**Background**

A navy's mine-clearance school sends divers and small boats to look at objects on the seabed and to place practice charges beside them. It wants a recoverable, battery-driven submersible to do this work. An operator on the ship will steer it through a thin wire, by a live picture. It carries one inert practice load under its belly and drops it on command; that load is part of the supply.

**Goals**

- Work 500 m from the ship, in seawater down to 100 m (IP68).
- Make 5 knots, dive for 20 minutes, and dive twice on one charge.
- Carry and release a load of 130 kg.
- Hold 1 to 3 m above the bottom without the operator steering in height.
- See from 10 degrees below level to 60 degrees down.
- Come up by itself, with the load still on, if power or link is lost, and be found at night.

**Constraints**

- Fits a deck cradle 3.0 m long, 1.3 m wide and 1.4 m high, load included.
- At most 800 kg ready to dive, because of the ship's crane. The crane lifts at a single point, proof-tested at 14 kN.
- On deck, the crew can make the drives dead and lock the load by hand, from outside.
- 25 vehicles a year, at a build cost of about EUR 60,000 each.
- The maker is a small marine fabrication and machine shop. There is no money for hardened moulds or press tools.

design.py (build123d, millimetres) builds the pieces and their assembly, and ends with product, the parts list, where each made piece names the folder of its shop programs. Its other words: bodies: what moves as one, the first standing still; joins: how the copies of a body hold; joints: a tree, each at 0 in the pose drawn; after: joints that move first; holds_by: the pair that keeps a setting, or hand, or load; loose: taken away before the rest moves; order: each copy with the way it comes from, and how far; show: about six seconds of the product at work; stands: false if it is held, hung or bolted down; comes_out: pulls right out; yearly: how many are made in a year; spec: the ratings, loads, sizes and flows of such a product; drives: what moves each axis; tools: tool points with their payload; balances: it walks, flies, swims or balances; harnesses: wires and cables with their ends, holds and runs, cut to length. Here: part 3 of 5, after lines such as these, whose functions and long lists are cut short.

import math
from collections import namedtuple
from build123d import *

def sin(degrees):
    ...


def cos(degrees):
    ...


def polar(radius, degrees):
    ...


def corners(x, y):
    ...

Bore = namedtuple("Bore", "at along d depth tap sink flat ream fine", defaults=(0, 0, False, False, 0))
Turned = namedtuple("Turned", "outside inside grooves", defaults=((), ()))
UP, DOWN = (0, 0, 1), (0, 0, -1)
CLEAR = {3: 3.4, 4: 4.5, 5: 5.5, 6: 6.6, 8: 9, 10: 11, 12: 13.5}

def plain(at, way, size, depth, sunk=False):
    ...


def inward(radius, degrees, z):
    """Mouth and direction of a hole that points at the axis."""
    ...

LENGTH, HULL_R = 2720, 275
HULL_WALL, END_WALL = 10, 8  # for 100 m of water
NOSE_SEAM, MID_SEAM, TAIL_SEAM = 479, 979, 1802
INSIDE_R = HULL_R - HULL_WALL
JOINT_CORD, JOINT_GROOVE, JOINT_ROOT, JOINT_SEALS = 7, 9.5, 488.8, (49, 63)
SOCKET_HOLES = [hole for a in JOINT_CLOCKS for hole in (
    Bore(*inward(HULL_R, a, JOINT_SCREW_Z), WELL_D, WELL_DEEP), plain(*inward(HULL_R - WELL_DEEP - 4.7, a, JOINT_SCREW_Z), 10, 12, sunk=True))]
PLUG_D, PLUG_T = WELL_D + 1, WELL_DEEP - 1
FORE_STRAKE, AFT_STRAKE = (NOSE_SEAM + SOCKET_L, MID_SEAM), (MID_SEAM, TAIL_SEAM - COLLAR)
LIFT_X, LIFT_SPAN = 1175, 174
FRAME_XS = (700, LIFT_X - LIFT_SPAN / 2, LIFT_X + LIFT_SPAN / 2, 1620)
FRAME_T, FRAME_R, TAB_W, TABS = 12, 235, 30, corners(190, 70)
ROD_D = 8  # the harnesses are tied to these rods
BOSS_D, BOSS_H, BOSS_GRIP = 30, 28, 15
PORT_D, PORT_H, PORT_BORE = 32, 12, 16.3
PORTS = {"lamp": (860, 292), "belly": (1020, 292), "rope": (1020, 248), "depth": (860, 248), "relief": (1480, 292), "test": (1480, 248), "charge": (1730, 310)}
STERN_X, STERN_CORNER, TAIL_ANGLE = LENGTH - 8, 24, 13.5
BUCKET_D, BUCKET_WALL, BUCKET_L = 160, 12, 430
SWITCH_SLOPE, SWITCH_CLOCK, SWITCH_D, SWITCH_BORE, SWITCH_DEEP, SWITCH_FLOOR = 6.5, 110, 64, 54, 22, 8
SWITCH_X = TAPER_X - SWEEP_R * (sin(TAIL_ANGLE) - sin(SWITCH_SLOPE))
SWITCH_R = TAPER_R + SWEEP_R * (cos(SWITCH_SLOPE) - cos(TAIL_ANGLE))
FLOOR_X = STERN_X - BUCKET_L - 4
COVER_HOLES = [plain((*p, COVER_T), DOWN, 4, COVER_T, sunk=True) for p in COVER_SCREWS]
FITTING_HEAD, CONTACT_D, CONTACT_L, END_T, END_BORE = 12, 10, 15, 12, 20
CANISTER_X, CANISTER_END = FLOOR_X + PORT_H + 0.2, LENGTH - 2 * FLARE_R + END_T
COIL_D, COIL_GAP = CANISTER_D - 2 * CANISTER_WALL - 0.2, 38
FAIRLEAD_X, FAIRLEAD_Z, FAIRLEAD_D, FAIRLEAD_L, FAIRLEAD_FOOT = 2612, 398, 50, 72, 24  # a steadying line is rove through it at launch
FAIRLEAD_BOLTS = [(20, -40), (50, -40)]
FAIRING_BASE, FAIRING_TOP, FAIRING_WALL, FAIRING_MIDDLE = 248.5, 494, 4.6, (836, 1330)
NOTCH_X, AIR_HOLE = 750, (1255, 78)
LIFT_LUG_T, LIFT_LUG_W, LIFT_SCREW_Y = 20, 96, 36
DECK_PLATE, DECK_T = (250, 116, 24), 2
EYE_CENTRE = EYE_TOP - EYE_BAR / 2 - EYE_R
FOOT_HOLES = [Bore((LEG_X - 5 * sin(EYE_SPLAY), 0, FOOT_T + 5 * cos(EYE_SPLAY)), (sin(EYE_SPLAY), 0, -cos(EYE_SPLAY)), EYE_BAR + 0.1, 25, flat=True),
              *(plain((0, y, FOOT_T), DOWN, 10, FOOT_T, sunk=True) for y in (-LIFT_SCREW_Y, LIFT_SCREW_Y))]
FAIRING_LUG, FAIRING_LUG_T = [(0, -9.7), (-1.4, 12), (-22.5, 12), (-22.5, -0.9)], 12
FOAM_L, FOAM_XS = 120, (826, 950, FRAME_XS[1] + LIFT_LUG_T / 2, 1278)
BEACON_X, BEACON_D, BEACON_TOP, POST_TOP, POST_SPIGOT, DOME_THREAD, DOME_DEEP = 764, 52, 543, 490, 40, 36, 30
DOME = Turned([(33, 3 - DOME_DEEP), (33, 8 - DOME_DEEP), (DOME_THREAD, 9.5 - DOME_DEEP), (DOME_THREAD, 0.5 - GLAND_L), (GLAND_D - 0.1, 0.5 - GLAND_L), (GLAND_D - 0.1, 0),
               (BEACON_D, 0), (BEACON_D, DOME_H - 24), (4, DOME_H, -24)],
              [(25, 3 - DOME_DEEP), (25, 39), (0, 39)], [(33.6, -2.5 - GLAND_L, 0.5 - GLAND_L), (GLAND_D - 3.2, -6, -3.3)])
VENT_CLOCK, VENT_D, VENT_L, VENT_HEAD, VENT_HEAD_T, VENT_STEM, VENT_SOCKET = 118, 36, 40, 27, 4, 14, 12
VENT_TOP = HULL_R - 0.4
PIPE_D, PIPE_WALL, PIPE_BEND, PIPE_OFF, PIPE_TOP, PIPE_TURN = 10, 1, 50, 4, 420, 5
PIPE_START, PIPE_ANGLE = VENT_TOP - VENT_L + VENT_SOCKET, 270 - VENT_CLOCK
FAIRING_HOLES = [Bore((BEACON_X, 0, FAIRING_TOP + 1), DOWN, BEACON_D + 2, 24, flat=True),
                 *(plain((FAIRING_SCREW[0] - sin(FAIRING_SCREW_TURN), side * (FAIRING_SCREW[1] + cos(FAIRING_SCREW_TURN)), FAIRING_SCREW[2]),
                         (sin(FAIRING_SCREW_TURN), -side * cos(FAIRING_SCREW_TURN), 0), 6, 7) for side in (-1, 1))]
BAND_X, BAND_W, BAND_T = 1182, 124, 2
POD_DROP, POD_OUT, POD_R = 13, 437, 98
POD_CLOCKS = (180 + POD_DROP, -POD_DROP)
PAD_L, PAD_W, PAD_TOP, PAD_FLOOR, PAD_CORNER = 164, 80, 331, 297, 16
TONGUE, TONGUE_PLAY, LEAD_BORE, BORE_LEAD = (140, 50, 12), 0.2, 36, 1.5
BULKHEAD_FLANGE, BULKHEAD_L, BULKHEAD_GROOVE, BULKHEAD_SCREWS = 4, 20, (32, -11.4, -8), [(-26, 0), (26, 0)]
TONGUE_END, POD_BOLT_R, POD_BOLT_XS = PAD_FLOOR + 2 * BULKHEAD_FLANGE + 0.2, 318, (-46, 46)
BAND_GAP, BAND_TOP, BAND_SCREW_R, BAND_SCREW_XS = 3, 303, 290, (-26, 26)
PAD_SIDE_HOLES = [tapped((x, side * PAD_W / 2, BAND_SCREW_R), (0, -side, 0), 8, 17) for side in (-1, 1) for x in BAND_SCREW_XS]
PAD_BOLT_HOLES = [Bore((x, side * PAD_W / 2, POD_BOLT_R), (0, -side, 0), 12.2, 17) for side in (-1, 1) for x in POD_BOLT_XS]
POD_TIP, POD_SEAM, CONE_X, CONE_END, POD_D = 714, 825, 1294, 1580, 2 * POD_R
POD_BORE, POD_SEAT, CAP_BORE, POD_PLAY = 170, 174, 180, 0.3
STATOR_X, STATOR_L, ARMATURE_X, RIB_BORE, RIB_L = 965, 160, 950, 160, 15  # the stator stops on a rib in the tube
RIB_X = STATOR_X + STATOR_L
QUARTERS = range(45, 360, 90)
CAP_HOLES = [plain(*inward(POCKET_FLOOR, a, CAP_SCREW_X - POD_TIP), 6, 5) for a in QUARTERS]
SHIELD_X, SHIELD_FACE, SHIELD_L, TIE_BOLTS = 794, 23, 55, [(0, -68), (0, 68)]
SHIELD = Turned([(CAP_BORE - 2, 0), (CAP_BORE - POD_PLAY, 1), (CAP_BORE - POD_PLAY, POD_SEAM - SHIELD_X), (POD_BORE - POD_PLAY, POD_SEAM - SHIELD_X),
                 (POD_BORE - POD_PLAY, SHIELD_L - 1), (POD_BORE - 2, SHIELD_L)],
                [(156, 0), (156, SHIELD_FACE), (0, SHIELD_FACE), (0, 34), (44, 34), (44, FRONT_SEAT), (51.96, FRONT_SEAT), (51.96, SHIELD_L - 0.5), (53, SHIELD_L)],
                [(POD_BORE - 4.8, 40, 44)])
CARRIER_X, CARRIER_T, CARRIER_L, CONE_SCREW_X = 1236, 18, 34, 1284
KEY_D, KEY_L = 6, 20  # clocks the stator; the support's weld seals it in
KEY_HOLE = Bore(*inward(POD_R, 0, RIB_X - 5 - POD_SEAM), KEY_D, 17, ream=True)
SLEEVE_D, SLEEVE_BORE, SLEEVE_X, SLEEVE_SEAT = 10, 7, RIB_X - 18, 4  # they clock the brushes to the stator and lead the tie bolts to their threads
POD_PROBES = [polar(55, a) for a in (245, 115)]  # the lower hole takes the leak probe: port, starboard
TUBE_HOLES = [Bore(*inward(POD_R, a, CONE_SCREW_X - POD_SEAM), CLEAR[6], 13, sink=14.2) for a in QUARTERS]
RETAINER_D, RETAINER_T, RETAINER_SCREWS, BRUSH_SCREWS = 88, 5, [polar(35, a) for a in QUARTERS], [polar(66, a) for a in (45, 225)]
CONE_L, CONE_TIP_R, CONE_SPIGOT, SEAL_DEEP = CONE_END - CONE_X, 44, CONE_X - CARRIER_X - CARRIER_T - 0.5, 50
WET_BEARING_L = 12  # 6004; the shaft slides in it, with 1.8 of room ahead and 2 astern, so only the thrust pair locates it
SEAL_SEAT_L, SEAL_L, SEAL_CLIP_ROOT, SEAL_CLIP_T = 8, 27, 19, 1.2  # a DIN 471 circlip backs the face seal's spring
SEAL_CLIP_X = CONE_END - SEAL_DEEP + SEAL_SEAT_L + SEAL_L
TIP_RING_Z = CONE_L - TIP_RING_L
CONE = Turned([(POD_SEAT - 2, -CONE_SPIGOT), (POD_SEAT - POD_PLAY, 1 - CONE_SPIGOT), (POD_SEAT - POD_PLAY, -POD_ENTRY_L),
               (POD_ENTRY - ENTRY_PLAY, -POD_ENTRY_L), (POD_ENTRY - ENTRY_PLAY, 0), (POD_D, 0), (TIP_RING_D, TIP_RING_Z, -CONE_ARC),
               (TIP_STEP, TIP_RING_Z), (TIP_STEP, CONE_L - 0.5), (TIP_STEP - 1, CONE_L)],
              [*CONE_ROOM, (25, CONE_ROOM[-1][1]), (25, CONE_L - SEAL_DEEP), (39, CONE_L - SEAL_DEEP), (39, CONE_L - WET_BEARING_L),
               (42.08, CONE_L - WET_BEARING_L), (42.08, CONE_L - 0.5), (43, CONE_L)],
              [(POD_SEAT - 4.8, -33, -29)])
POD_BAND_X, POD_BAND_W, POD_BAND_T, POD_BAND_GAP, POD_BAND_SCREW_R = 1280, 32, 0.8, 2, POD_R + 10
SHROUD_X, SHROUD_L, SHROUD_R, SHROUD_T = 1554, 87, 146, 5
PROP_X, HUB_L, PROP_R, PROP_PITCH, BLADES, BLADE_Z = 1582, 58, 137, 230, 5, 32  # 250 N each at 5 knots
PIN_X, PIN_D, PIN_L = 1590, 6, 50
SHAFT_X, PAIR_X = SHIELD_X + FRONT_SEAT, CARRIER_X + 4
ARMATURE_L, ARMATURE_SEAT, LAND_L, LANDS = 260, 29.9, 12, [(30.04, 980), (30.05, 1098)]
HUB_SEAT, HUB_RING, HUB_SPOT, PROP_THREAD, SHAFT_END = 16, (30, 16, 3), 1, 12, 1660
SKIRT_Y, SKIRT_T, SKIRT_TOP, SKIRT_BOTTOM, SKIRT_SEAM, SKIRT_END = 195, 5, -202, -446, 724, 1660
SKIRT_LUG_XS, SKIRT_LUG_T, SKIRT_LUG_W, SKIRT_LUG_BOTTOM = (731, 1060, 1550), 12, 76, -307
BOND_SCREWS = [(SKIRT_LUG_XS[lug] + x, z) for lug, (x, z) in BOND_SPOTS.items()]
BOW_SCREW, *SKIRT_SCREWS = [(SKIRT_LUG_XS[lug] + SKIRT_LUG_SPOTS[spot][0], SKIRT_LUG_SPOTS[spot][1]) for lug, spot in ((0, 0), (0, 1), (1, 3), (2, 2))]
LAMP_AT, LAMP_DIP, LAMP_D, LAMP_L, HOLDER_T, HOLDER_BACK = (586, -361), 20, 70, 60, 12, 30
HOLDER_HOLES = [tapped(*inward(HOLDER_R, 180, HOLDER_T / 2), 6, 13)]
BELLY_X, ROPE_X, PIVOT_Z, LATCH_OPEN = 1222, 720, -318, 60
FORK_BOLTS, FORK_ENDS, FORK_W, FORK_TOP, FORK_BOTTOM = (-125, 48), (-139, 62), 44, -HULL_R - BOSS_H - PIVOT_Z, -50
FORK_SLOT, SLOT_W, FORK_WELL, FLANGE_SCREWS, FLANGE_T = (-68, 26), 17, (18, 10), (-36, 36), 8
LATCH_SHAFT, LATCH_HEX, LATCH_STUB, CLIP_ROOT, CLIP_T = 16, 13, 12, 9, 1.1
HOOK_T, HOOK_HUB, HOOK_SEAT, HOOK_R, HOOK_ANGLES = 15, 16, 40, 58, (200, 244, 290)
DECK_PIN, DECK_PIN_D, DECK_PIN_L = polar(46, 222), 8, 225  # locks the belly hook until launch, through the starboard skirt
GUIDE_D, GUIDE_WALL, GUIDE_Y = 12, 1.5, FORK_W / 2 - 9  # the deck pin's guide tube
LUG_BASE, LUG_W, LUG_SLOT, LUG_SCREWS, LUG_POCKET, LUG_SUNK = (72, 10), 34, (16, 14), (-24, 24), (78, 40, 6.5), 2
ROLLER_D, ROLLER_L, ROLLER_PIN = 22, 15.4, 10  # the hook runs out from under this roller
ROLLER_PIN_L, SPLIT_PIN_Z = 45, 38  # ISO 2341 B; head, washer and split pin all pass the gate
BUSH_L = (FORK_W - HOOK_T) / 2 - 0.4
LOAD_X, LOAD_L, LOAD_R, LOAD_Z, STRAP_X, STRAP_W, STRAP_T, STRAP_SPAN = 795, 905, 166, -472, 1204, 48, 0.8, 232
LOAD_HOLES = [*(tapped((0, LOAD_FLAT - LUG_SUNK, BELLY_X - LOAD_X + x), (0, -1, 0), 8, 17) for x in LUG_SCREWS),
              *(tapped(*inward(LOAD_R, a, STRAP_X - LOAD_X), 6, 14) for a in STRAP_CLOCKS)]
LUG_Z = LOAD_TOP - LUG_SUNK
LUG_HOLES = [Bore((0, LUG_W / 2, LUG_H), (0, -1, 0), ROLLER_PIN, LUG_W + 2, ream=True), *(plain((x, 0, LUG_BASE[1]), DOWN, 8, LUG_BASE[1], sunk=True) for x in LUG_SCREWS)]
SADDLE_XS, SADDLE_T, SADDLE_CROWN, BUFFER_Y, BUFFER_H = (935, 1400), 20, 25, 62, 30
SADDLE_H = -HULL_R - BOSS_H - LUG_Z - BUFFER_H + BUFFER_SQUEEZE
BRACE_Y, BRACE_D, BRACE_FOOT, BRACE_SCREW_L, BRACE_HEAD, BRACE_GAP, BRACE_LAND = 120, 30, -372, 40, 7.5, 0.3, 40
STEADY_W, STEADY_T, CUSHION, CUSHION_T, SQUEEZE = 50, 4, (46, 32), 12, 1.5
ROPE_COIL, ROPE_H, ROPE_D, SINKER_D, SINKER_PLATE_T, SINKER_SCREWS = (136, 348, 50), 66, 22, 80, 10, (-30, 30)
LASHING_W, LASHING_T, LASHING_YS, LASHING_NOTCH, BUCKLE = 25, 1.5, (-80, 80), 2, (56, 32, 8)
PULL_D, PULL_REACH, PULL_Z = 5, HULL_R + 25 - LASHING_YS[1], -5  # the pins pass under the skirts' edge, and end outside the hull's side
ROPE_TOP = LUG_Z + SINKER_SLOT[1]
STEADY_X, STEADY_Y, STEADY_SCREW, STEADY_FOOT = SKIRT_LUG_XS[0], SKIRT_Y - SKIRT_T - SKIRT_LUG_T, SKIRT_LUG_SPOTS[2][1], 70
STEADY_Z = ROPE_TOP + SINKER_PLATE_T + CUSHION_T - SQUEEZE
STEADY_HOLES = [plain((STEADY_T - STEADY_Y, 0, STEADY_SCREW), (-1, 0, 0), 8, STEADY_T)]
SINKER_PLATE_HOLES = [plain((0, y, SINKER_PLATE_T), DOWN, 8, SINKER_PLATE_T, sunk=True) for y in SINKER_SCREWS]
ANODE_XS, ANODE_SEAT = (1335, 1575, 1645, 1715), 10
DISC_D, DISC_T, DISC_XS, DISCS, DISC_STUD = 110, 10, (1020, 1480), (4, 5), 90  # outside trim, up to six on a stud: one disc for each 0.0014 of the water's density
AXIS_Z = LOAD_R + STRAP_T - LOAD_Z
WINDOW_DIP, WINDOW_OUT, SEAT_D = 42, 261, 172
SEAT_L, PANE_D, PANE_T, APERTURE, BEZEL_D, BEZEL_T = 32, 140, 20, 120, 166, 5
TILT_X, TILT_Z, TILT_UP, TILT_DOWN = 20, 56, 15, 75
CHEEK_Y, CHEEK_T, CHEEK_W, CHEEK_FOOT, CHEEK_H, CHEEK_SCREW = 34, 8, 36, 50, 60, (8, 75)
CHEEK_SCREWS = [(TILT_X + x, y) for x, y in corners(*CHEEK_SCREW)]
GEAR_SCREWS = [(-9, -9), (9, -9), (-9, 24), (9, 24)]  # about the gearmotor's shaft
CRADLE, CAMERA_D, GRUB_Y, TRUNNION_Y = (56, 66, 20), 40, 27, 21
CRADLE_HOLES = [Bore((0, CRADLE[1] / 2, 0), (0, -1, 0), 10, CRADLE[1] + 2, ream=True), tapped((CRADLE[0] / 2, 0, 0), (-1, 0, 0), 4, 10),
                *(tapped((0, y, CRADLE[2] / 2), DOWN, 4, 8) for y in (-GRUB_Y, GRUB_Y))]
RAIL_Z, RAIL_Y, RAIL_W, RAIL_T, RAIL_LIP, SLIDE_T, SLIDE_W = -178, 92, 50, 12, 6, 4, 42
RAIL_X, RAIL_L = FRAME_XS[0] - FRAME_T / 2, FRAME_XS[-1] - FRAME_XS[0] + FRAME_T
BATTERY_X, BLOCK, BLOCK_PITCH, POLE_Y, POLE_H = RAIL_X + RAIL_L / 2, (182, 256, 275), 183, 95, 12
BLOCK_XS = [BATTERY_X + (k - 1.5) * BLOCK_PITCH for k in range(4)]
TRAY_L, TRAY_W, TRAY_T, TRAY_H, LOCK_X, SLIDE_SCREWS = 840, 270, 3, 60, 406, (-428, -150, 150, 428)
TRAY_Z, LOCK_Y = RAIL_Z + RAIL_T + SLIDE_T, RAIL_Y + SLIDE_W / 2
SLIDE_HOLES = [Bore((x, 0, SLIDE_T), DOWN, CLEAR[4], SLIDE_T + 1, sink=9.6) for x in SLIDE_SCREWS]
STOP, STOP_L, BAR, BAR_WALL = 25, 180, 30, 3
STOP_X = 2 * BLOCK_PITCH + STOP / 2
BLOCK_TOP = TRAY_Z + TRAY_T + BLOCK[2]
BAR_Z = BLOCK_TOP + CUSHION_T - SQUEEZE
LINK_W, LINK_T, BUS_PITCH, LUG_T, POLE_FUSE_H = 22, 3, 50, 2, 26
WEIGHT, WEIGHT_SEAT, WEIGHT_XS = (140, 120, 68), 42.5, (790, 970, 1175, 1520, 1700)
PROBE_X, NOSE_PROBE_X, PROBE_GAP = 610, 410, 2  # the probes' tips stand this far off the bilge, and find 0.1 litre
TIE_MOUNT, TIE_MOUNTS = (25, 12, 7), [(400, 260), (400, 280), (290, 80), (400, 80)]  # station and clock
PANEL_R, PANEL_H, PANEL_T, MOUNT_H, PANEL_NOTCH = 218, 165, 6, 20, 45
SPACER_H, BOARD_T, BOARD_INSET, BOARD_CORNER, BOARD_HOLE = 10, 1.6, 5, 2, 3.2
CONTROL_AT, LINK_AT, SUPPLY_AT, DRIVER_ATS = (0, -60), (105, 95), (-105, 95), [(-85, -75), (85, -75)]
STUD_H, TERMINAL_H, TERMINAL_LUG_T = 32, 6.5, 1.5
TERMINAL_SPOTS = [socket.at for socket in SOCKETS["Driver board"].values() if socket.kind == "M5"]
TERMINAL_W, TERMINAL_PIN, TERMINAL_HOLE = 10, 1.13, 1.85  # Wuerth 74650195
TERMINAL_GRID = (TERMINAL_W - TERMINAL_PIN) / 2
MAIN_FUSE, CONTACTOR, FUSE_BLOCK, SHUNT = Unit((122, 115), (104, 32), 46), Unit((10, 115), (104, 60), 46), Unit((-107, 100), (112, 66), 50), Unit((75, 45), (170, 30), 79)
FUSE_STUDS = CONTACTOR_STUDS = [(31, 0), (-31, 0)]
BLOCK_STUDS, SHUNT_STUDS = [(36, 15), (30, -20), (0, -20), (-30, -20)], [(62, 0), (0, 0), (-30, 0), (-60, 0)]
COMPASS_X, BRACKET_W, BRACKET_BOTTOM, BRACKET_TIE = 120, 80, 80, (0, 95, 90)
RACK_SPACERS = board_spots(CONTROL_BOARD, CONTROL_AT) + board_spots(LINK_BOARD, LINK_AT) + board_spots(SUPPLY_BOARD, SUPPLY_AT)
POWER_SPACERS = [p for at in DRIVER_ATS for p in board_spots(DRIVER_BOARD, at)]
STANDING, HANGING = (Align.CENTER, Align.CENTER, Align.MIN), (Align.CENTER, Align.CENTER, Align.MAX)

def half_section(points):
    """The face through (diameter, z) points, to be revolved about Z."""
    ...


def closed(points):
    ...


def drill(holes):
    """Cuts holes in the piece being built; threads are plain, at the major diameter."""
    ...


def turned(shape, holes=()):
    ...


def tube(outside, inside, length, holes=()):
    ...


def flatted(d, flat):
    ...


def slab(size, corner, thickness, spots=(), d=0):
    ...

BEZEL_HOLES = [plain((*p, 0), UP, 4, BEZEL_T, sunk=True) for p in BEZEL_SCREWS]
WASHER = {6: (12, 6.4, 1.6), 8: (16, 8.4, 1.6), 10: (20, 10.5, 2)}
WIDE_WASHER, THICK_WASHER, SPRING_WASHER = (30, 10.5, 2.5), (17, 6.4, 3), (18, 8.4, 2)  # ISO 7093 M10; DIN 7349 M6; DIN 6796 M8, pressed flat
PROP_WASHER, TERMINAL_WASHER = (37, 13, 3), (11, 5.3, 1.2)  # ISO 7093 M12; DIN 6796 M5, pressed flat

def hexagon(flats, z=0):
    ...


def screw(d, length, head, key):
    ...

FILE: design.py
def make_e_clip():
    with BuildPart() as clip:
        with BuildSketch():
            Circle(18.5 / 2)
            Circle(CLIP_ROOT / 2, mode=Mode.SUBTRACT)
            Rectangle(10, 7.6, align=(Align.MIN, Align.CENTER), mode=Mode.SUBTRACT)
        extrude(amount=CLIP_T)
    return clip.part


def make_circlip():
    with BuildPart() as clip:
        with BuildSketch():
            Circle(SEAL_CLIP_ROOT / 2 + 2.6)
            with Locations([polar(SEAL_CLIP_ROOT / 2 + 2.2, a) for a in (-16, 16)]):  # ears for the pliers
                Circle(2)
                Circle(1, mode=Mode.SUBTRACT)
            Circle(SEAL_CLIP_ROOT / 2, mode=Mode.SUBTRACT)
            Rectangle(SEAL_CLIP_ROOT, 2, align=(Align.MIN, Align.CENTER), mode=Mode.SUBTRACT)
        extrude(amount=SEAL_CLIP_T)
    return clip.part


def make_clevis_pin():
    shank = ROLLER_PIN - 0.05
    return turned(Turned([(shank - 2, -ROLLER_PIN_L), (shank, 2 - ROLLER_PIN_L), (shank, 0), (18, 0), (18, 3), (16, 4)]), [Bore(*inward(ROLLER_PIN / 2, 0, -SPLIT_PIN_Z), 3.2, ROLLER_PIN)])


def make_split_pin():
    """With its legs spread."""
    with BuildPart() as pin:
        Cylinder(1.45, ROLLER_PIN + 3)
        with BuildSketch(Plane.XZ):
            with Locations((0, ROLLER_PIN / 2 + 3)):
                Circle(2.75)
                Circle(1.3, mode=Mode.SUBTRACT)
            with Locations((0, -ROLLER_PIN / 2 - 1)):
                SlotOverall(16, 1.4)
        extrude(amount=1.2, both=True)
    return pin.part


def make_dowel(d, length):
    return turned(Turned([(0.8 * d, 0), (d, 0.1 * d), (d, length - 0.1 * d), (0.8 * d, length)]))


def make_o_ring(bore, cord):
    with BuildPart() as ring:
        Torus((bore + cord) / 2, cord / 2)
    return ring.part


def make_spacer():
    with BuildPart() as spacer:
        extrude(hexagon(5.5), SPACER_H)
        Cylinder(1.5, 5, align=HANGING)
        with Locations((0, 0, SPACER_H)):
            Hole(1.5, 7)
    return spacer.part


def make_shaft_nut():
    with BuildPart() as nut:
        add(tube(38, 25, 7))
        chamfer(nut.edges().filter_by(GeomType.CIRCLE).group_by(SortBy.RADIUS)[-1].sort_by(Axis.Z)[0], 2.5)
        with PolarLocations(19, 4):
            Box(4, 5, 20, mode=Mode.SUBTRACT)
    return nut.part


# ---- Bought units
def make_motor_stator():
    with BuildPart() as stator:
        with BuildSketch(Plane.XY.offset(10)):  # four magnets; two of their gaps are filled, and guide the tie bolts
            Circle(75)
            Circle(61, mode=Mode.SUBTRACT)
            Rectangle(160, 24, mode=Mode.SUBTRACT)
        extrude(amount=STATOR_L - 20)
        add(tube(POD_BORE - POD_PLAY, 150, STATOR_L))
        with Locations((POD_BORE / 2, 0, STATOR_L)):  # notch for the key
            Box(22, KEY_D + 0.2, 18, mode=Mode.SUBTRACT)
        drill([Bore((*p, 10), UP, CLEAR[6], STATOR_L, sink=11) for p in TIE_BOLTS])
        drill([Bore((*p, STATOR_L - 10), DOWN, SLEEVE_D + 0.3, RIB_X - SLEEVE_X - 9, sink=12, flat=True) for p in TIE_BOLTS])
    return stator.part


def make_motor_armature():
    with BuildPart() as armature:
        revolve(half_section([(30, 0), (80, 0), (106, 13, -13), (106, 30), (120, 30), (120, 160), (106, 160), (106, 177), (80, 190, -13), (80, 200), (70, 200), (70, ARMATURE_L), (30, ARMATURE_L)]), Axis.Z)
        with Locations((0, 0, 95)):  # winding slots
            with PolarLocations(60, 21):
                Box(8, 3, 130, mode=Mode.SUBTRACT)
        with Locations((0, 0, 230)):  # commutator bars
            with PolarLocations(35, 21):
                Box(2, 0.8, 60, mode=Mode.SUBTRACT)
    return armature.part


def make_brush_plate():
    with BuildPart() as plate:
        add(tube(150, 80, 6, [plain((*p, 0), UP, size, 6) for size, spots in ((SLEEVE_D, TIE_BOLTS), (6, POD_PROBES), (5, BRUSH_SCREWS)) for p in spots]))
        with PolarLocations(48, 4):
            Box(20, 26, 68, align=HANGING)
        with Locations((0, 0, -46)):
            with PolarLocations(37, 4):
                Box(3.96, 12, 32)
    return plate.part


def bulkhead():
    with BuildPart() as body:
        add(turned(Turned([(LEAD_BORE - 2, -BULKHEAD_L), (LEAD_BORE - 0.1, 1 - BULKHEAD_L), (LEAD_BORE - 0.1, 0)], (), [BULKHEAD_GROOVE])))
        with BuildSketch():
            SlotOverall(68, 44)
        extrude(amount=BULKHEAD_FLANGE)
        drill([plain((*p, BULKHEAD_FLANGE), DOWN, 4, BULKHEAD_FLANGE, sunk=True) for p in BULKHEAD_SCREWS])
    return body.part


def make_pod_socket():
    with BuildPart() as socket:
        add(bulkhead())
        with Locations((0, 0, BULKHEAD_FLANGE)):
            CounterSinkHole(13, 14, 16)
    return socket.part


def make_pod_plug():
    with BuildPart() as plug:
        add(bulkhead())
        Cylinder(12.8, BULKHEAD_FLANGE + 15, align=STANDING)
    return plug.part


def make_pod_probe():
    with BuildPart() as probe:
        revolve(half_section(closed([(6, -CARRIER_T - 6), (6, 0), (12, 0), (12, 6)])), Axis.Z)
        with Locations((-3, 0), (3, 0)):
            Cylinder(1, 16, align=STANDING)
    return probe.part


def make_seal_rotor():
    return turned(Turned([(30, 0), (30, 4), (35, 4), (35, 10), (32, 10), (32, 22), (35, 22), (35, 25), (26, 25), (26, SEAL_L)], [(19.88, 0), (19.88, SEAL_L)]))


def make_latch_actuator():
    with BuildPart() as case:
        add(slab((88, 44), 6, FLANGE_T, [(x, 0) for x in FLANGE_SCREWS], CLEAR[6]))
        revolve(half_section(closed([(44, FLANGE_T), (56, FLANGE_T + 2), (56, 132), (50, 135)])), Axis.Z)
        with Locations((-22.5, 0, 112)):
            Cylinder(8, 16, rotation=(0, 90, 0))
        Hole(LATCH_SHAFT / 2, 20)
    return case.part


def make_latch_output():
    journal, stub, groove = LATCH_SHAFT - 0.1, LATCH_STUB - 0.1, -FORK_W - 0.3
    with BuildPart() as shaft:
        add(turned(Turned([(stub - 1, -FORK_W - 4), (stub, -FORK_W - 3.5), (stub, -BUSH_L), (journal, -BUSH_L), (journal, 19)], (),
                          [(CLIP_ROOT, groove - CLIP_T - 0.05, groove)])))
        extrude(hexagon(LATCH_HEX - 0.1, -BUSH_L), -HOOK_T - 0.4)
    return shaft.part


def make_tilt_shaft():
    with BuildPart() as shaft:
        extrude(flatted(5.95, 2.5), -19)
        with Locations((0, 0, -2)):
            Cylinder(5.95 / 2, 9.2, align=STANDING)
    return shaft.part


def tilt_case(depth):
    with BuildPart() as case:
        with BuildSketch():
            with Locations((0, -8)):
                RectangleRounded(32, 46, 3)
        extrude(amount=depth)
        Hole(3.05, 8)
        with Locations([(x, -z) for x, z in GEAR_SCREWS]):
            Hole(1.5, 6)
    return case.part


def make_tilt_gearmotor():
    with BuildPart() as motor:
        add(tilt_case(24))
        with Locations((0, -46, 13)):
            Cylinder(12.2, 32, rotation=(90, 0, 0))
    return motor.part


def make_tilt_sensor():
    return tilt_case(16)


def make_camera():
    return turned(Turned([(26, -26), (28, -25), (28, -12), (CAMERA_D - 0.1, -12), (CAMERA_D - 0.1, 42), (12, 42), (10, 50)], [(22, -26), (18, -24), (0, -24)]))


def make_searchlight():
    with BuildPart() as lamp:
        revolve(half_section([(0, 2), (56, 2), (58, 0), (LAMP_D, 0), (LAMP_D, LAMP_L - 6), (LAMP_D - 12, LAMP_L), (0, LAMP_L)]), Axis.Z)
        with Locations((12, 0, LAMP_L - 8)):  # cable recess
            Box(40, 12, 12, align=(Align.MIN, Align.CENTER, Align.CENTER), mode=Mode.SUBTRACT)
    return lamp.part


def make_beacon_lamp():
    return turned(Turned([(22, -20), (22, 0), (33, 0), (33, 3), (23, 3), (23, 63), (15, 67, -4)]))


def fitting(head, reach=36):
    """A through-hull body: an M16 x 1.5 stem under a hexagon."""
    with BuildPart() as body:
        extrude(hexagon(27), head)
        Cylinder(8, reach, align=HANGING)
    return body.part


def make_penetrator():
    with BuildPart() as body:
        add(fitting(6))
        Cylinder(11, 24, align=STANDING)
        with Locations((12, 0, 15)):
            Cylinder(7, 26, rotation=(0, 90, 0))
    return body.part


def make_relief_valve():
    with BuildPart() as body:
        add(fitting(8))
        Cylinder(11, 26, align=STANDING)
    return body.part


def make_vent_plug():
    return screw(16, VENT_STEM, [(16, 0), (VENT_HEAD, 0), (VENT_HEAD, VENT_HEAD_T - 0.5), (VENT_HEAD - 1, VENT_HEAD_T)], 8)


def make_bobbin_socket():
    with BuildPart() as socket:
        add(fitting(FITTING_HEAD))
        Cylinder(CONTACT_D / 2, FITTING_HEAD + CONTACT_L, align=STANDING)
        chamfer(socket.edges().sort_by(Axis.Z)[-1], 2)
    return socket.part


def make_bobbin_plug():
    return turned(Turned([(34, -3), (34, 0), (END_BORE + 0.6, 0), (END_BORE + 0.6, END_T + 4), (8, END_T + 12)], [(CONTACT_D + 4, -3), (CONTACT_D, -1), (CONTACT_D, CONTACT_L - 2), (0, CONTACT_L - 2)]))


def make_key_switch():
    with BuildPart() as switch:
        add(fitting(6, 40))
        Box(24, 6, 19, align=STANDING)
    return switch.part


def make_leak_probe():
    with BuildPart() as probe:
        revolve(half_section(closed([(10, -12), (10, 0), (60, 0), (60, 8), (12, 8), (10, 16)])), Axis.Z)
        with Locations((-26, 0), (26, 0)):
            Cylinder(1.5, BOSS_H - PROBE_GAP, align=HANGING)
    return probe.part


def make_tie_mount():
    with BuildPart() as mount:
        add(slab(TIE_MOUNT[:2], 2, TIE_MOUNT[2]))
        with Locations((0, 0, TIE_MOUNT[2] / 2)):
            Box(6, TIE_MOUNT[1], 3, mode=Mode.SUBTRACT)
    return mount.part


def make_deck_pin():
    shank = DECK_PIN_D - 0.05
    return turned(Turned([(shank - 3, -DECK_PIN_L), (shank, 3 - DECK_PIN_L), (shank, 0), (20, 0), (20, 3), (12, 6), (12, 14), (26, 18), (26, 22)]))


def make_guide_rope():
    """Coiled round the sinker, with its end rove through it."""
    with BuildPart() as coil:
        with BuildSketch():
            RectangleRounded(*ROPE_COIL)
        extrude(amount=ROPE_H)
        fillet(coil.edges().filter_by(Plane.XY), ROPE_D / 2)
        Hole(SINKER_D / 2)
        with Locations((0, 0, ROPE_D)):
            Cylinder(ROPE_D / 2, SINKER_D + 2, rotation=(90, 0, 0))
    return coil.part


def make_rope_lashing():
    with BuildPart() as strap:
        with BuildSketch(Plane.XZ, mode=Mode.PRIVATE) as bundle:
            Rectangle(ROPE_COIL[0], ROPE_H + SINKER_PLATE_T, align=(Align.CENTER, Align.MIN))
            fillet(bundle.vertices().group_by(Axis.Y)[0], ROPE_D / 2)
        with BuildSketch(Plane.XZ):
            offset(bundle.sketch_local, LASHING_T)
            add(bundle.sketch_local, mode=Mode.SUBTRACT)
        extrude(amount=LASHING_W / 2, both=True)
        Box(*BUCKLE, align=HANGING)
        with Locations((0, PULL_REACH / 2, PULL_Z)):  # pull pin
            Cylinder(PULL_D / 2, PULL_REACH, rotation=(90, 0, 0))
        with Locations((0, PULL_REACH, PULL_Z)):  # and its toggle
            Cylinder(5, 50, rotation=(0, 90, 0))
    return strap.part


def make_anode():
    return turned(Turned([(60, 0), (60, 12), (48, 20)], [(11, 0), (11, ANODE_SEAT), (19, ANODE_SEAT), (19, 20)]))


def make_trim_weight():
    with BuildPart() as weight:
        add(slab(WEIGHT[:2], 10, WEIGHT[2]))
        with Locations((0, 0, WEIGHT[2])):
            CounterBoreHole(CLEAR[10] / 2, 16, WEIGHT[2] - WEIGHT_SEAT)
    return weight.part


def make_battery():
    with BuildPart() as block:
        add(slab(BLOCK[:2], 8, BLOCK[2]))
        with Locations([(0, y, BLOCK[2] + POLE_H) for y in (-POLE_Y, POLE_Y)]):
            Cylinder(10, POLE_H, align=HANGING)
            Hole(4, 17)
        with Locations([(55, y, BLOCK[2]) for y in (-90, -40, 40, 90)]):  # valves
            Cylinder(11, 3, align=STANDING)
    return block.part


def make_pole_fuse():
    return turned(Turned([(8, -10), (8, 0), (26, 0), (26, POLE_FUSE_H)], [(0, POLE_FUSE_H - 15), (8, POLE_FUSE_H - 15), (8, POLE_FUSE_H)]))


def make_power_terminal():
    with BuildPart() as terminal:
        Box(TERMINAL_W, TERMINAL_W, TERMINAL_H, align=STANDING)
        with GridLocations(TERMINAL_GRID, TERMINAL_GRID, 3, 3):
            Box(TERMINAL_PIN, TERMINAL_PIN, 2.5, align=HANGING)
        Hole(2.5)
    return terminal.part


def make_pole_cap():
    return turned(Turned([(24, 0), (24, 8), (20, 10)], [(12.6, 0), (12.6, 8), (0, 8)]))


def make_rubber_mount():
    return turned(Turned([(8, -10), (8, 0), (25, 0), (25, MOUNT_H)], [(0, MOUNT_H - 13), (8, MOUNT_H - 13), (8, MOUNT_H)]))


def make_rubber_buffer():
    return turned(Turned([(8, -10), (8, 0), (25, 0), (25, BUFFER_H - 2), (21, BUFFER_H)]))


def make_cartridge():
    return turned(Turned([(6, -6), (6, 0), (50, 0), (50, 58), (46, 60)]))


def panel_unit(unit, body, studs=()):
    with BuildPart() as piece:
        add(slab(unit.base, 4, 5, [(-unit.screw, 0), (unit.screw, 0)], CLEAR[4]))
        Box(*body, align=STANDING)
        for spot in studs:
            with Locations((*spot, STUD_H)):
                Cylinder(9, STUD_H, align=HANGING)
                Hole(4, 17)
    return piece.part


def make_contactor():
    with BuildPart() as contactor:
        add(panel_unit(CONTACTOR, (80, 44, 24), CONTACTOR_STUDS))
        Cylinder(18, 70, align=STANDING)
    return contactor.part


# ---- Where the copies stand
HULL = Location((0, 0, AXIS_Z))
AFT, FORE, STARBOARD, PORT_SIDE = (1, 0, 0), (-1, 0, 0), (0, 1, 0), (0, -1, 0)
OVER = Rot(180, 0, 0)


def frame(origin, z_dir, x_dir=None):
    return Location(Plane(origin, x_dir=x_dir, z_dir=z_dir))


def at(x, y, z):
    return HULL * Pos(x, y, z)


def aft(x, y=0, z=0):
    return HULL * frame((x, y, z), AFT, STARBOARD)


def fore(x, y=0, z=0):
    return HULL * frame((x, y, z), FORE, PORT_SIDE)


def radial(x, clock, radius):
    return HULL * frame((x, *polar(radius, clock)), (0, *polar(1, clock)), AFT)


def on(places, z=0, spots=((0, 0),), turn=Location()):
    return [place * Pos(*spot, z) * turn for place in places for spot in spots]


def heads(places, holes, lift=0):
    """Screws whose heads stand lift above the mouths of these holes."""
    return [place * frame(Vector(h.at) - Vector(h.along) * lift, -Vector(h.along)) for place in places for h in holes]


JOINTS = [aft(NOSE_SEAM), aft(TAIL_SEAM)]
PADS = [radial(BAND_X, a, 0) for a in POD_CLOCKS]
PODS = [HULL * frame((0, *polar(POD_OUT, a)), AFT, (0, *polar(-1, a))) for a in POD_CLOCKS]
BULKHEADS = on(PADS, PAD_FLOOR) + on(PADS, TONGUE_END, turn=OVER)
POD_BANDS = on(PODS, POD_BAND_X, turn=frame((0, 0, 0), (1, 0, 0), (0, 1, 0)))
MOUTH = {name: radial(x, a, HULL_R + PORT_H) for name, (x, a) in PORTS.items()}
MOUTH["lamp"] *= Rot(0, 0, 180)
MOUTH["rope"] *= Rot(0, 0, 180)
WELL = radial(SWITCH_X, SWITCH_CLOCK, SWITCH_R) * Rot(0, SWITCH_SLOPE, 0)
MOUTH |= {"bobbin": aft(FLOOR_X + PORT_H), "key": WELL * Pos(0, 0, -SWITCH_DEEP)}
VENT_MOUTH = radial(NOTCH_X, VENT_CLOCK, VENT_TOP)
FAIRLEAD = aft(FAIRLEAD_X, 0, FAIRLEAD_Z)
BOBBIN_FRONT = aft(CANISTER_X + FITTING_HEAD + 3)
FAIRLEAD_SEATS = [FAIRLEAD * frame((side * FAIRLEAD_FOOT / 2, y, z), (side, 0, 0)) for side in (-1, 1) for z, y in FAIRLEAD_BOLTS]
FEET = [at(LIFT_X, 0, FAIRING_TOP + DECK_T) * Rot(0, 0, turn) * Pos(LIFT_SPAN / 2, 0, 0) for turn in (180, 0)]
LATCHES = [at(BELLY_X, 0, PIVOT_Z), at(ROPE_X, 0, PIVOT_Z) * Rot(0, 0, 180)]
ACTUATORS = [latch * frame((0, FORK_W / 2, 0), STARBOARD, AFT) for latch in LATCHES]
STEADIES = [at(STEADY_X, 0, 0) * Rot(0, 0, turn) for turn in (90, 270)]
HANGERS = on(LATCHES, LUG_Z - PIVOT_Z)
ROLLER_PINS = [hanger * frame(LUG_HOLES[0].at, STARBOARD, UP) for hanger in HANGERS]
BRACES = [at(x, side * BRACE_Y, BRACE_FOOT) * Rot(0, 0, side * 90) for x in SADDLE_XS for side in (-1, 1)]
SINKER_PLATE = at(ROPE_X, 0, ROPE_TOP)
PIN_LINE = LATCHES[0] * frame((DECK_PIN[0], 0, DECK_PIN[1]), STARBOARD)
LOAD = aft(LOAD_X, 0, LOAD_Z)
LAMP = HULL * frame((LAMP_AT[0], 0, LAMP_AT[1]), (cos(LAMP_DIP), 0, sin(LAMP_DIP)), STARBOARD)
WINDOW = at(HULL_R, 0, 0) * Rot(0, 90 - WINDOW_DIP, 0) * Pos(0, 0, -WINDOW_OUT)
TILT = WINDOW * Pos(TILT_X, 0, TILT_Z)
TILT_SIDES = [TILT * Rot(0, 0, turn) * frame((0, 0, 0), STARBOARD, AFT) for turn in (0, 180)]
TILT_UNITS = on(TILT_SIDES, CHEEK_Y + CHEEK_T)
RACK, POWER = fore(RAIL_X - MOUNT_H - PANEL_T), aft(RAIL_X + RAIL_L + PANEL_T)  # the faces that carry the parts
BRACKET = aft(COMPASS_X + PANEL_T)
TERMINALS = on(on([POWER], SPACER_H, DRIVER_ATS), BOARD_T, TERMINAL_SPOTS)
SLIDES = [at(BATTERY_X, y, RAIL_Z + RAIL_T) for y in (-LOCK_Y, LOCK_Y)]
POLE_Z, BAR_TOP = BLOCK_TOP + POLE_H, BAR_Z + BAR
LINKS = [at(x + BLOCK_PITCH / 2, side * POLE_Y, POLE_Z) for x, side in zip(BLOCK_XS, (-1, 1, -1))]
BUSES = on([POWER], STUD_H, [(CONTACTOR.at[0] + x + math.copysign(BUS_PITCH / 2, x), CONTACTOR.at[1]) for x, _ in CONTACTOR_STUDS])
LUG_SPOTS = [(u.at[0] + x, u.at[1] + y) for u, studs in ((MAIN_FUSE, FUSE_STUDS[:1]), (FUSE_BLOCK, BLOCK_STUDS[1:]), (SHUNT, SHUNT_STUDS)) for x, y in studs]
POLE_SEATS = on(LINKS, LINK_T, [(-BLOCK_PITCH / 2, 0), (BLOCK_PITCH / 2, 0)]) + [at(x, POLE_Y, POLE_Z + z + LUG_T) for x, z in zip(BLOCK_XS[::3], (0, POLE_FUSE_H))]
BUS_SEATS, LUG_SEATS = on(BUSES, LINK_T, [(-BUS_PITCH / 2, 0), (BUS_PITCH / 2, 0)]), on([POWER], STUD_H + LUG_T, LUG_SPOTS)
SPACERS = on([RACK], 0, RACK_SPACERS) + on([POWER], 0, POWER_SPACERS)
SKIRT_SEATS = [HULL * frame((x, side * SKIRT_Y, z), (0, side, 0)) for x, z in (*SKIRT_SCREWS, BOW_SCREW) for side in (-1, 1)]
KEEL_XS = [*(BELLY_X + x for x in FORK_BOLTS), *(ROPE_X - x for x in FORK_BOLTS), *SADDLE_XS, *ANODE_XS, *DISC_XS]
BILGE_XS, BILGE_Z, KEEL_Z = [*WEIGHT_XS, PROBE_X], BOSS_H + 0.4 - INSIDE_R, -HULL_R - BOSS_H
NOSE_BILGE_Z = BILGE_Z - HULL_WALL + END_WALL
WEIGHT_SEATS = [at(x, 0, BILGE_Z + WEIGHT_SEAT) for x in WEIGHT_XS]
DISC_STACKS = [at(x, 0, KEEL_Z) * OVER for x in DISC_XS]
DISC_ENDS = [stack * Pos(0, 0, count * DISC_T) for stack, count in zip(DISC_STACKS, DISCS)]


def fins(*clocks):
    return [HULL * Rot(clock, 0, 0) for clock in clocks]


def band_from(clock):
    return [HULL * frame((BAND_X, 0, 0), (0, *polar(1, clock)), (0, *polar(1, clock + 90)))]


PLACES = {
    "Nose dome": [aft(0)],
    "Fore strake": [aft(FORE_STRAKE[0])],
    "Aft strake": [aft(AFT_STRAKE[0])],
    "Tail cone": [fore(STERN_X)],
    "Spigot ring": JOINTS,
    "Socket ring": JOINTS,
    "Hull seal": [joint * Pos(0, 0, z + JOINT_GROOVE / 2) for joint in JOINTS for z in JOINT_SEALS],
    "Hull screw": heads(JOINTS, SOCKET_HOLES[1::2]),
    "Screw plug": heads(JOINTS, SOCKET_HOLES[::2], -PLUG_T - 0.3),
    "Ring frame": [aft(x - FRAME_T / 2) for x in FRAME_XS],
    "Harness rod": [aft(RAIL_X, side * (FRAME_R - ROD_D / 2)) for side in (-1, 1)],
    "Stud boss": [*(radial(x, 270, HULL_R) for x in KEEL_XS), *(at(x, 0, BILGE_Z - BOSS_H) for x in BILGE_XS), at(NOSE_PROBE_X, 0, NOSE_BILGE_Z - BOSS_H)],
    "Port boss": [radial(x, a, HULL_R) for x, a in PORTS.values()],
    "Pod pad": PADS,
    "Pod socket": BULKHEADS[:2],
    "Pod plug": BULKHEADS[2:],
    "Bulkhead screw": on(BULKHEADS, BULKHEAD_FLANGE, BULKHEAD_SCREWS),
    "Pad seal": on(BULKHEADS, sum(BULKHEAD_GROOVE[1:]) / 2),
    "Pod bolt": heads(PADS, PAD_BOLT_HOLES),
    "Upper band": band_from(POD_CLOCKS[1]),
    "Lower band": band_from(POD_CLOCKS[0]),
    "Band shim": [pad * frame((0, side * PAD_W / 2, BAND_SCREW_R), (0, side, 0), AFT) for pad in PADS for side in (-1, 1)],
    "Band screw": heads(PADS, PAD_SIDE_HOLES, BAND_GAP + BAND_T),
    "Penetrator": [MOUTH[name] for name in ("lamp", "belly", "rope")],
    "Depth sensor": [MOUTH["depth"]],
    "Relief valve": [MOUTH["relief"]],
    "Test port": [MOUTH["test"]],
    "Charging socket": [MOUTH["charge"]],
    "Bobbin socket": [MOUTH["bobbin"]],
    "Key switch": [MOUTH["key"]],
    "Port seal": on(MOUTH.values(), -1),
    "Port nut": [mouth * Pos(0, 0, -SWITCH_FLOOR if name == "key" else -2 * PORT_H) * OVER for name, mouth in MOUTH.items()],
    "Vent boss": [VENT_MOUTH],
    "Vent pipe": [radial(NOTCH_X, VENT_CLOCK, PIPE_START) * Rot(0, 0, -PIPE_TURN)],
    "Vent seal": on([VENT_MOUTH], -VENT_HEAD_T - 1),
    "Vent plug": on([VENT_MOUTH], -VENT_HEAD_T),
    "Top fin": fins(90),
    "Bottom fin": fins(270),
    "Side fin": fins(*QUARTERS),
    "Fairlead": [FAIRLEAD],
    "Fairlead eyelet": on([FAIRLEAD], CHEEK_T + 0.8, turn=OVER),
    "Fairlead bell": on([FAIRLEAD], FAIRLEAD_L),
    "Fairlead washer": FAIRLEAD_SEATS,
    "Fairlead screw": on(FAIRLEAD_SEATS[:2], WASHER[6][2]),
    "Fairlead nut": on(FAIRLEAD_SEATS[2:], WASHER[6][2]),
    "Switch well": [WELL],
    "Bobbin bucket": [aft(STERN_X - BUCKET_L)],
    "Bucket floor": [aft(FLOOR_X)],
    "Bobbin canister": [aft(CANISTER_X)],
    "Canister end": [BOBBIN_FRONT],
    "Canister mouth": [aft(CANISTER_END - END_T)],
    "Bobbin plug": [BOBBIN_FRONT],
    "Wire coil": [fore(CANISTER_END - END_T - COIL_GAP)],
    "Bobbin cover": [aft(STERN_X)],
    "Cover screw": heads([aft(STERN_X)], COVER_HOLES),
    "Fairing": [HULL],
    "Fairing lug": [HULL * frame(h.at, Vector(UP).cross(Vector(h.along)), -Vector(h.along)) * Pos(-0.95 - FAIRING_WALL, 0, -FAIRING_LUG_T / 2) for h in FAIRING_HOLES[1:]],
    "Fairing screw": heads([HULL], FAIRING_HOLES[1:], -0.95),
    "Buoyancy block": [aft(x) for x in FOAM_XS],
    "Lifting lug": [aft(x - LIFT_LUG_T / 2) for x in FRAME_XS[1:3]],
    "Deck plate": [at(LIFT_X, 0, FAIRING_TOP)],
    "Eye foot": FEET,
    "Lifting eye": [at(LIFT_X, 0, EYE_CENTRE)],
    "Eye screw": heads(FEET, FOOT_HOLES[1:]),
    "Beacon post": [at(BEACON_X, 0, HULL_R)],
    "Beacon lamp": [at(BEACON_X, 0, POST_TOP - DOME_DEEP)],
    "Beacon seal": [at(BEACON_X, 0, POST_TOP + sum(DOME.grooves[1][1:]) / 2)],
    "Beacon dome": [at(BEACON_X, 0, POST_TOP)],
    "Pod support": PADS,
    "Pod tube": on(PODS, POD_SEAM),
    "Pod cap": on(PODS, POD_TIP),
    "Cap plug": on(PODS, POD_TIP),
    "Cap screw": heads(on(PODS, POD_TIP), CAP_HOLES),
    "Front shield": on(PODS, SHIELD_X),
    "Shield seal": on(PODS, SHIELD_X + sum(SHIELD.grooves[0][1:]) / 2),
    "Tie seal": on(PODS, SHIELD_X + SHIELD_FACE + 0.8, TIE_BOLTS),
    "Tie washer": on(PODS, SHIELD_X + SHIELD_FACE, TIE_BOLTS, OVER),
    "Tie bolt": on(PODS, SHIELD_X + SHIELD_FACE - THICK_WASHER[2], TIE_BOLTS, OVER),
    "Tie sleeve": on(PODS, SLEEVE_X, TIE_BOLTS),
    "Stator key": heads(on(PODS, POD_SEAM), [KEY_HOLE], -KEY_L - 1),
    "Motor stator": on(PODS, STATOR_X),
    "Motor armature": on(PODS, ARMATURE_X),
    "Brush plate": on(PODS, CARRIER_X - 6),
    "Brush screw": on(PODS, CARRIER_X - 6, BRUSH_SCREWS, OVER),
    "Pod probe": [pod * Pos(*spot, CARRIER_X + CARRIER_T) for pod, spot in zip(PODS, POD_PROBES)],
    "Propeller shaft": on(PODS, SHAFT_X),
    "Front bearing inner": on(PODS, SHAFT_X),
    "Front bearing outer": on(PODS, SHAFT_X),
    "Thrust bearing inner": [pod * Pos(0, 0, PAIR_X + z) for pod in PODS for z in (0, 15)],

    "Thrust bearing outer": [pod * Pos(0, 0, PAIR_X + z) for pod in PODS for z in (0, 15)],
    "Shaft nut": on(PODS, PAIR_X + 30),
    "Bearing carrier": on(PODS, CARRIER_X),
    "Bearing retainer": on(PODS, CARRIER_X + CARRIER_L),
    "Retainer screw": on(PODS, CARRIER_X + CARRIER_L + RETAINER_T, RETAINER_SCREWS),
    "Pod cone": on(PODS, CONE_X),
    "Tip ring": on(PODS, CONE_X + TIP_RING_Z),
    "Cone seal": on(PODS, CONE_X + sum(CONE.grooves[0][1:]) / 2),
    "Cone screw": heads(on(PODS, POD_SEAM), TUBE_HOLES, -0.38),
    "Seal cup": on(PODS, CONE_END - SEAL_DEEP),
    "Seal seat": on(PODS, CONE_END - SEAL_DEEP),
    "Seal rotor": on(PODS, SEAL_CLIP_X - SEAL_L),
    "Seal clip": on(PODS, SEAL_CLIP_X),
    "Wet bearing inner": on(PODS, CONE_END - WET_BEARING_L),
    "Wet bearing outer": on(PODS, CONE_END - WET_BEARING_L),
    "Hub washer": on(PODS, PROP_X),
    "Pod band": POD_BANDS,
    "Pod band sleeve": [band * frame((-POD_BAND_GAP, 0, POD_BAND_SCREW_R), (1, 0, 0)) for band in POD_BANDS],
    "Pod band screw": [band * frame((POD_BAND_GAP + POD_BAND_T, 0, POD_BAND_SCREW_R), (1, 0, 0)) for band in POD_BANDS],
    "Pod band nut": [band * frame((-POD_BAND_GAP - POD_BAND_T, 0, POD_BAND_SCREW_R), (-1, 0, 0)) for band in POD_BANDS],
    "Shroud strut": [pod * frame((0, 0, CONE_X), (*polar(1, a), 0), UP) for pod in PODS for a in range(0, 360, 90)],
    "Shroud": on(PODS, SHROUD_X),
    "Port propeller": on(PODS[:1], PROP_X),
    "Starboard propeller": on(PODS[1:], PROP_X),
    "Drive pin": [pod * frame((-PIN_L / 2, 0, PIN_X), (1, 0, 0)) for pod in PODS],
    "Propeller washer": on(PODS, PROP_X + HUB_L - HUB_SPOT),
    "Propeller nut": on(PODS, PROP_X + HUB_L - HUB_SPOT + PROP_WASHER[2]),
    "Skirt": [HULL * frame((0, SKIRT_T - SKIRT_Y, 0), PORT_SIDE, AFT)],
    "Starboard skirt": [HULL * frame((0, SKIRT_Y, 0), PORT_SIDE, AFT)],
    "Skirt lug": [HULL * frame((x, side * STEADY_Y, 0), (0, side, 0), (-side, 0, 0)) for x in SKIRT_LUG_XS for side in (-1, 1)],
    "Port bow": [HULL],
    "Starboard bow": [HULL],
    "Skirt washer": SKIRT_SEATS,
    "Skirt screw": on(SKIRT_SEATS, WASHER[8][2]),
    "Bonding screw": [HULL * frame((x, side * SKIRT_Y, z), (0, side, 0)) for x, z in BOND_SCREWS for side in (-1, 1)],
    "Lamp holder": on([LAMP], HOLDER_BACK),
    "Searchlight": [LAMP],
    "Lamp screw": heads(on([LAMP], HOLDER_BACK), HOLDER_HOLES),
    "Latch fork": LATCHES,
    "Latch bush": on(ACTUATORS, -BUSH_L),
    "Stub bush": on(ACTUATORS, BUSH_L - FORK_W, turn=OVER),
    "Latch hook": on(LATCHES, turn=Rot(90, 0, 0)),
    "Latch actuator": ACTUATORS,
    "Latch output": ACTUATORS,
    "Latch clip": on(ACTUATORS, -FORK_W - 0.3 - CLIP_T),
    "Actuator screw": on(ACTUATORS, FLANGE_T, [(x, 0) for x in FLANGE_SCREWS]),
    "Fork screw": on(LATCHES, FORK_BOTTOM + FORK_WELL[1], [(x, 0) for x in FORK_BOLTS], OVER),
    "Pin guide": on([PIN_LINE], GUIDE_Y),
    "Deck pin": on([PIN_LINE], SKIRT_Y),
    "Saddle": [aft(x - SADDLE_T / 2, 0, KEEL_Z) for x in SADDLE_XS],
    "Saddle buffer": [at(x, y, KEEL_Z - SADDLE_H) * OVER for x in SADDLE_XS for y in (-BUFFER_Y, BUFFER_Y)],
    "Saddle screw": [at(x, 0, KEEL_Z - SADDLE_CROWN) * OVER for x in SADDLE_XS],
    "Brace post": BRACES,
    "Brace screw": on(BRACES, LUG_Z + BRACE_GAP + BRACE_HEAD - BRACE_FOOT, turn=OVER),
    "Brace nut": on(BRACES, turn=OVER),
    "Rope steady": STEADIES,
    "Steady cushion": on(STEADIES, STEADY_Z - CUSHION_T, [(STEADY_FOOT - STEADY_Y - CUSHION[1] / 2, 0)], Rot(0, 0, 90)),
    "Steady washer": heads(STEADIES, STEADY_HOLES),
    "Steady screw": heads(STEADIES, STEADY_HOLES, WASHER[8][2]),
    "Anode": [at(x, 0, KEEL_Z) * OVER for x in ANODE_XS],
    "Anode screw": [at(x, 0, KEEL_Z - ANODE_SEAT) * OVER for x in ANODE_XS],
    "Trim stud": on(DISC_STACKS, DISC_STUD - BOSS_GRIP),
    "Trim disc": [stack * Pos(0, 0, k * DISC_T) for stack, count in zip(DISC_STACKS, DISCS) for k in range(count)],
    "Trim washer": DISC_ENDS,
    "Trim nut": on(DISC_ENDS, WIDE_WASHER[2]),
    "Dummy load": [LOAD],
    "Core plug": [LOAD, LOAD * Pos(0, 0, LOAD_L) * OVER],
    "Load strap": [at(STRAP_X, 0, LOAD_Z) * Rot(0, 0, 90)],
    "Strap screw": heads([LOAD], LOAD_HOLES[2:], STRAP_T),
    "Suspension lug": HANGERS,
    "Lug roller": heads(HANGERS, LUG_HOLES[:1], -(LUG_W + ROLLER_L) / 2),
    "Roller pin": ROLLER_PINS,
    "Roller washer": on(ROLLER_PINS, -LUG_W, turn=OVER),
    "Split pin": on(ROLLER_PINS, -SPLIT_PIN_Z, turn=frame((0, 0, 0), (1, 0, 0), (0, 1, 0))),
    "Suspension screw": heads(HANGERS, LUG_HOLES[1:]),
    "Rope sinker": on([SINKER_PLATE], -ROPE_H),
    "Sinker plate": [SINKER_PLATE],
    "Sinker screw": heads([SINKER_PLATE], SINKER_PLATE_HOLES),
    "Guide rope": on([SINKER_PLATE], -ROPE_H),
    "Rope lashing": [SINKER_PLATE * Pos(0, y, -ROPE_H) * Rot(0, 0, turn) for y, turn in zip(LASHING_YS, (180, 0))],
    "Window seat": [WINDOW],
    "Window": on([WINDOW], BEZEL_T),
    "Window seal": on([WINDOW], BEZEL_T + 2.5),
    "Window ring": [WINDOW],
    "Window screw": heads([WINDOW], BEZEL_HOLES),
    "Tilt cheek": [TILT * Rot(0, 0, turn) * Pos(0, CHEEK_Y, SEAT_L - TILT_Z) for turn in (0, 180)],
    "Cheek screw": on([WINDOW], SEAT_L + CHEEK_T, CHEEK_SCREWS),
    "Tilt bush": on(TILT_SIDES, CHEEK_Y - 0.8),
    "Trunnion": on(TILT_SIDES, TRUNNION_Y),
    "Camera cradle": [TILT],
    "Camera": [TILT],
    "Cradle screw": heads([TILT], CRADLE_HOLES[1:2], -0.05) + heads([TILT], CRADLE_HOLES[2:], 0.5),
    "Tilt gearmotor": TILT_UNITS[:1],
    "Tilt output": TILT_UNITS[:1],
    "Tilt sensor": TILT_UNITS[1:],
    "Tilt sensor shaft": TILT_UNITS[1:],
    "Tilt screw": on(TILT_SIDES, CHEEK_Y, [(x, -z) for x, z in GEAR_SCREWS], OVER),
    "Battery rail": [fore(BATTERY_X, -RAIL_Y, RAIL_Z), aft(BATTERY_X, RAIL_Y, RAIL_Z)],
    "Rail slide": SLIDES,
    "Slide screw": heads(SLIDES, SLIDE_HOLES, -0.32),
    "Battery tray": [at(BATTERY_X, 0, TRAY_Z) * Rot(0, 0, 90)],
    "Tray screw": on([at(BATTERY_X, 0, TRAY_Z)], TRAY_T, corners(LOCK_X, LOCK_Y)),
    "Battery stop": [at(BATTERY_X + x, 0, TRAY_Z + TRAY_T) for x in (-STOP_X, STOP_X)],
    "Battery": [at(x, 0, TRAY_Z + TRAY_T) * Rot(0, 0, 180 * k) for k, x in enumerate(BLOCK_XS)],
    "Battery pad": [at(x, 0, BAR_Z - CUSHION_T) for x in BLOCK_XS],
    "Battery bar": [at(BATTERY_X, 0, BAR_Z)],
    "Bar rod": [at(BATTERY_X + x, 0, BAR_TOP + 15) for x in (-STOP_X, STOP_X)],
    "Bar washer": [at(BATTERY_X + x, 0, BAR_TOP) for x in (-STOP_X, STOP_X)],
    "Bar nut": [at(BATTERY_X + x, 0, BAR_TOP + WASHER[8][2]) for x in (-STOP_X, STOP_X)],
    "Battery link": LINKS,
    "Pole washer": POLE_SEATS,
    "Pole screw": on(POLE_SEATS, SPRING_WASHER[2]),
    "Pole fuse": [at(BLOCK_XS[-1], POLE_Y, POLE_Z)],
    "Pole cap": on(POLE_SEATS, SPRING_WASHER[2]),
    "Trim weight": [at(x, 0, BILGE_Z) for x in WEIGHT_XS],
    "Weight washer": WEIGHT_SEATS,
    "Weight screw": on(WEIGHT_SEATS, WIDE_WASHER[2]),
    "Leak probe": [at(PROBE_X, 0, BILGE_Z), at(NOSE_PROBE_X, 0, NOSE_BILGE_Z)],
    "Tie mount": [radial(x, a, HULL_R - END_WALL - 0.1) * OVER for x, a in TIE_MOUNTS],
    "Rack panel": on([RACK], -PANEL_T),
    "Power panel": on([POWER], -PANEL_T),
    "Rubber mount": on([fore(RAIL_X)], 0, TABS),
    "Panel screw": on([RACK, POWER], 0, TABS),
    "Spacer": SPACERS,
    "Board screw": on(SPACERS, SPACER_H + BOARD_T),
    "Supply board": on([RACK], SPACER_H, [SUPPLY_AT]),
    "Control board": on([RACK], SPACER_H, [CONTROL_AT]),
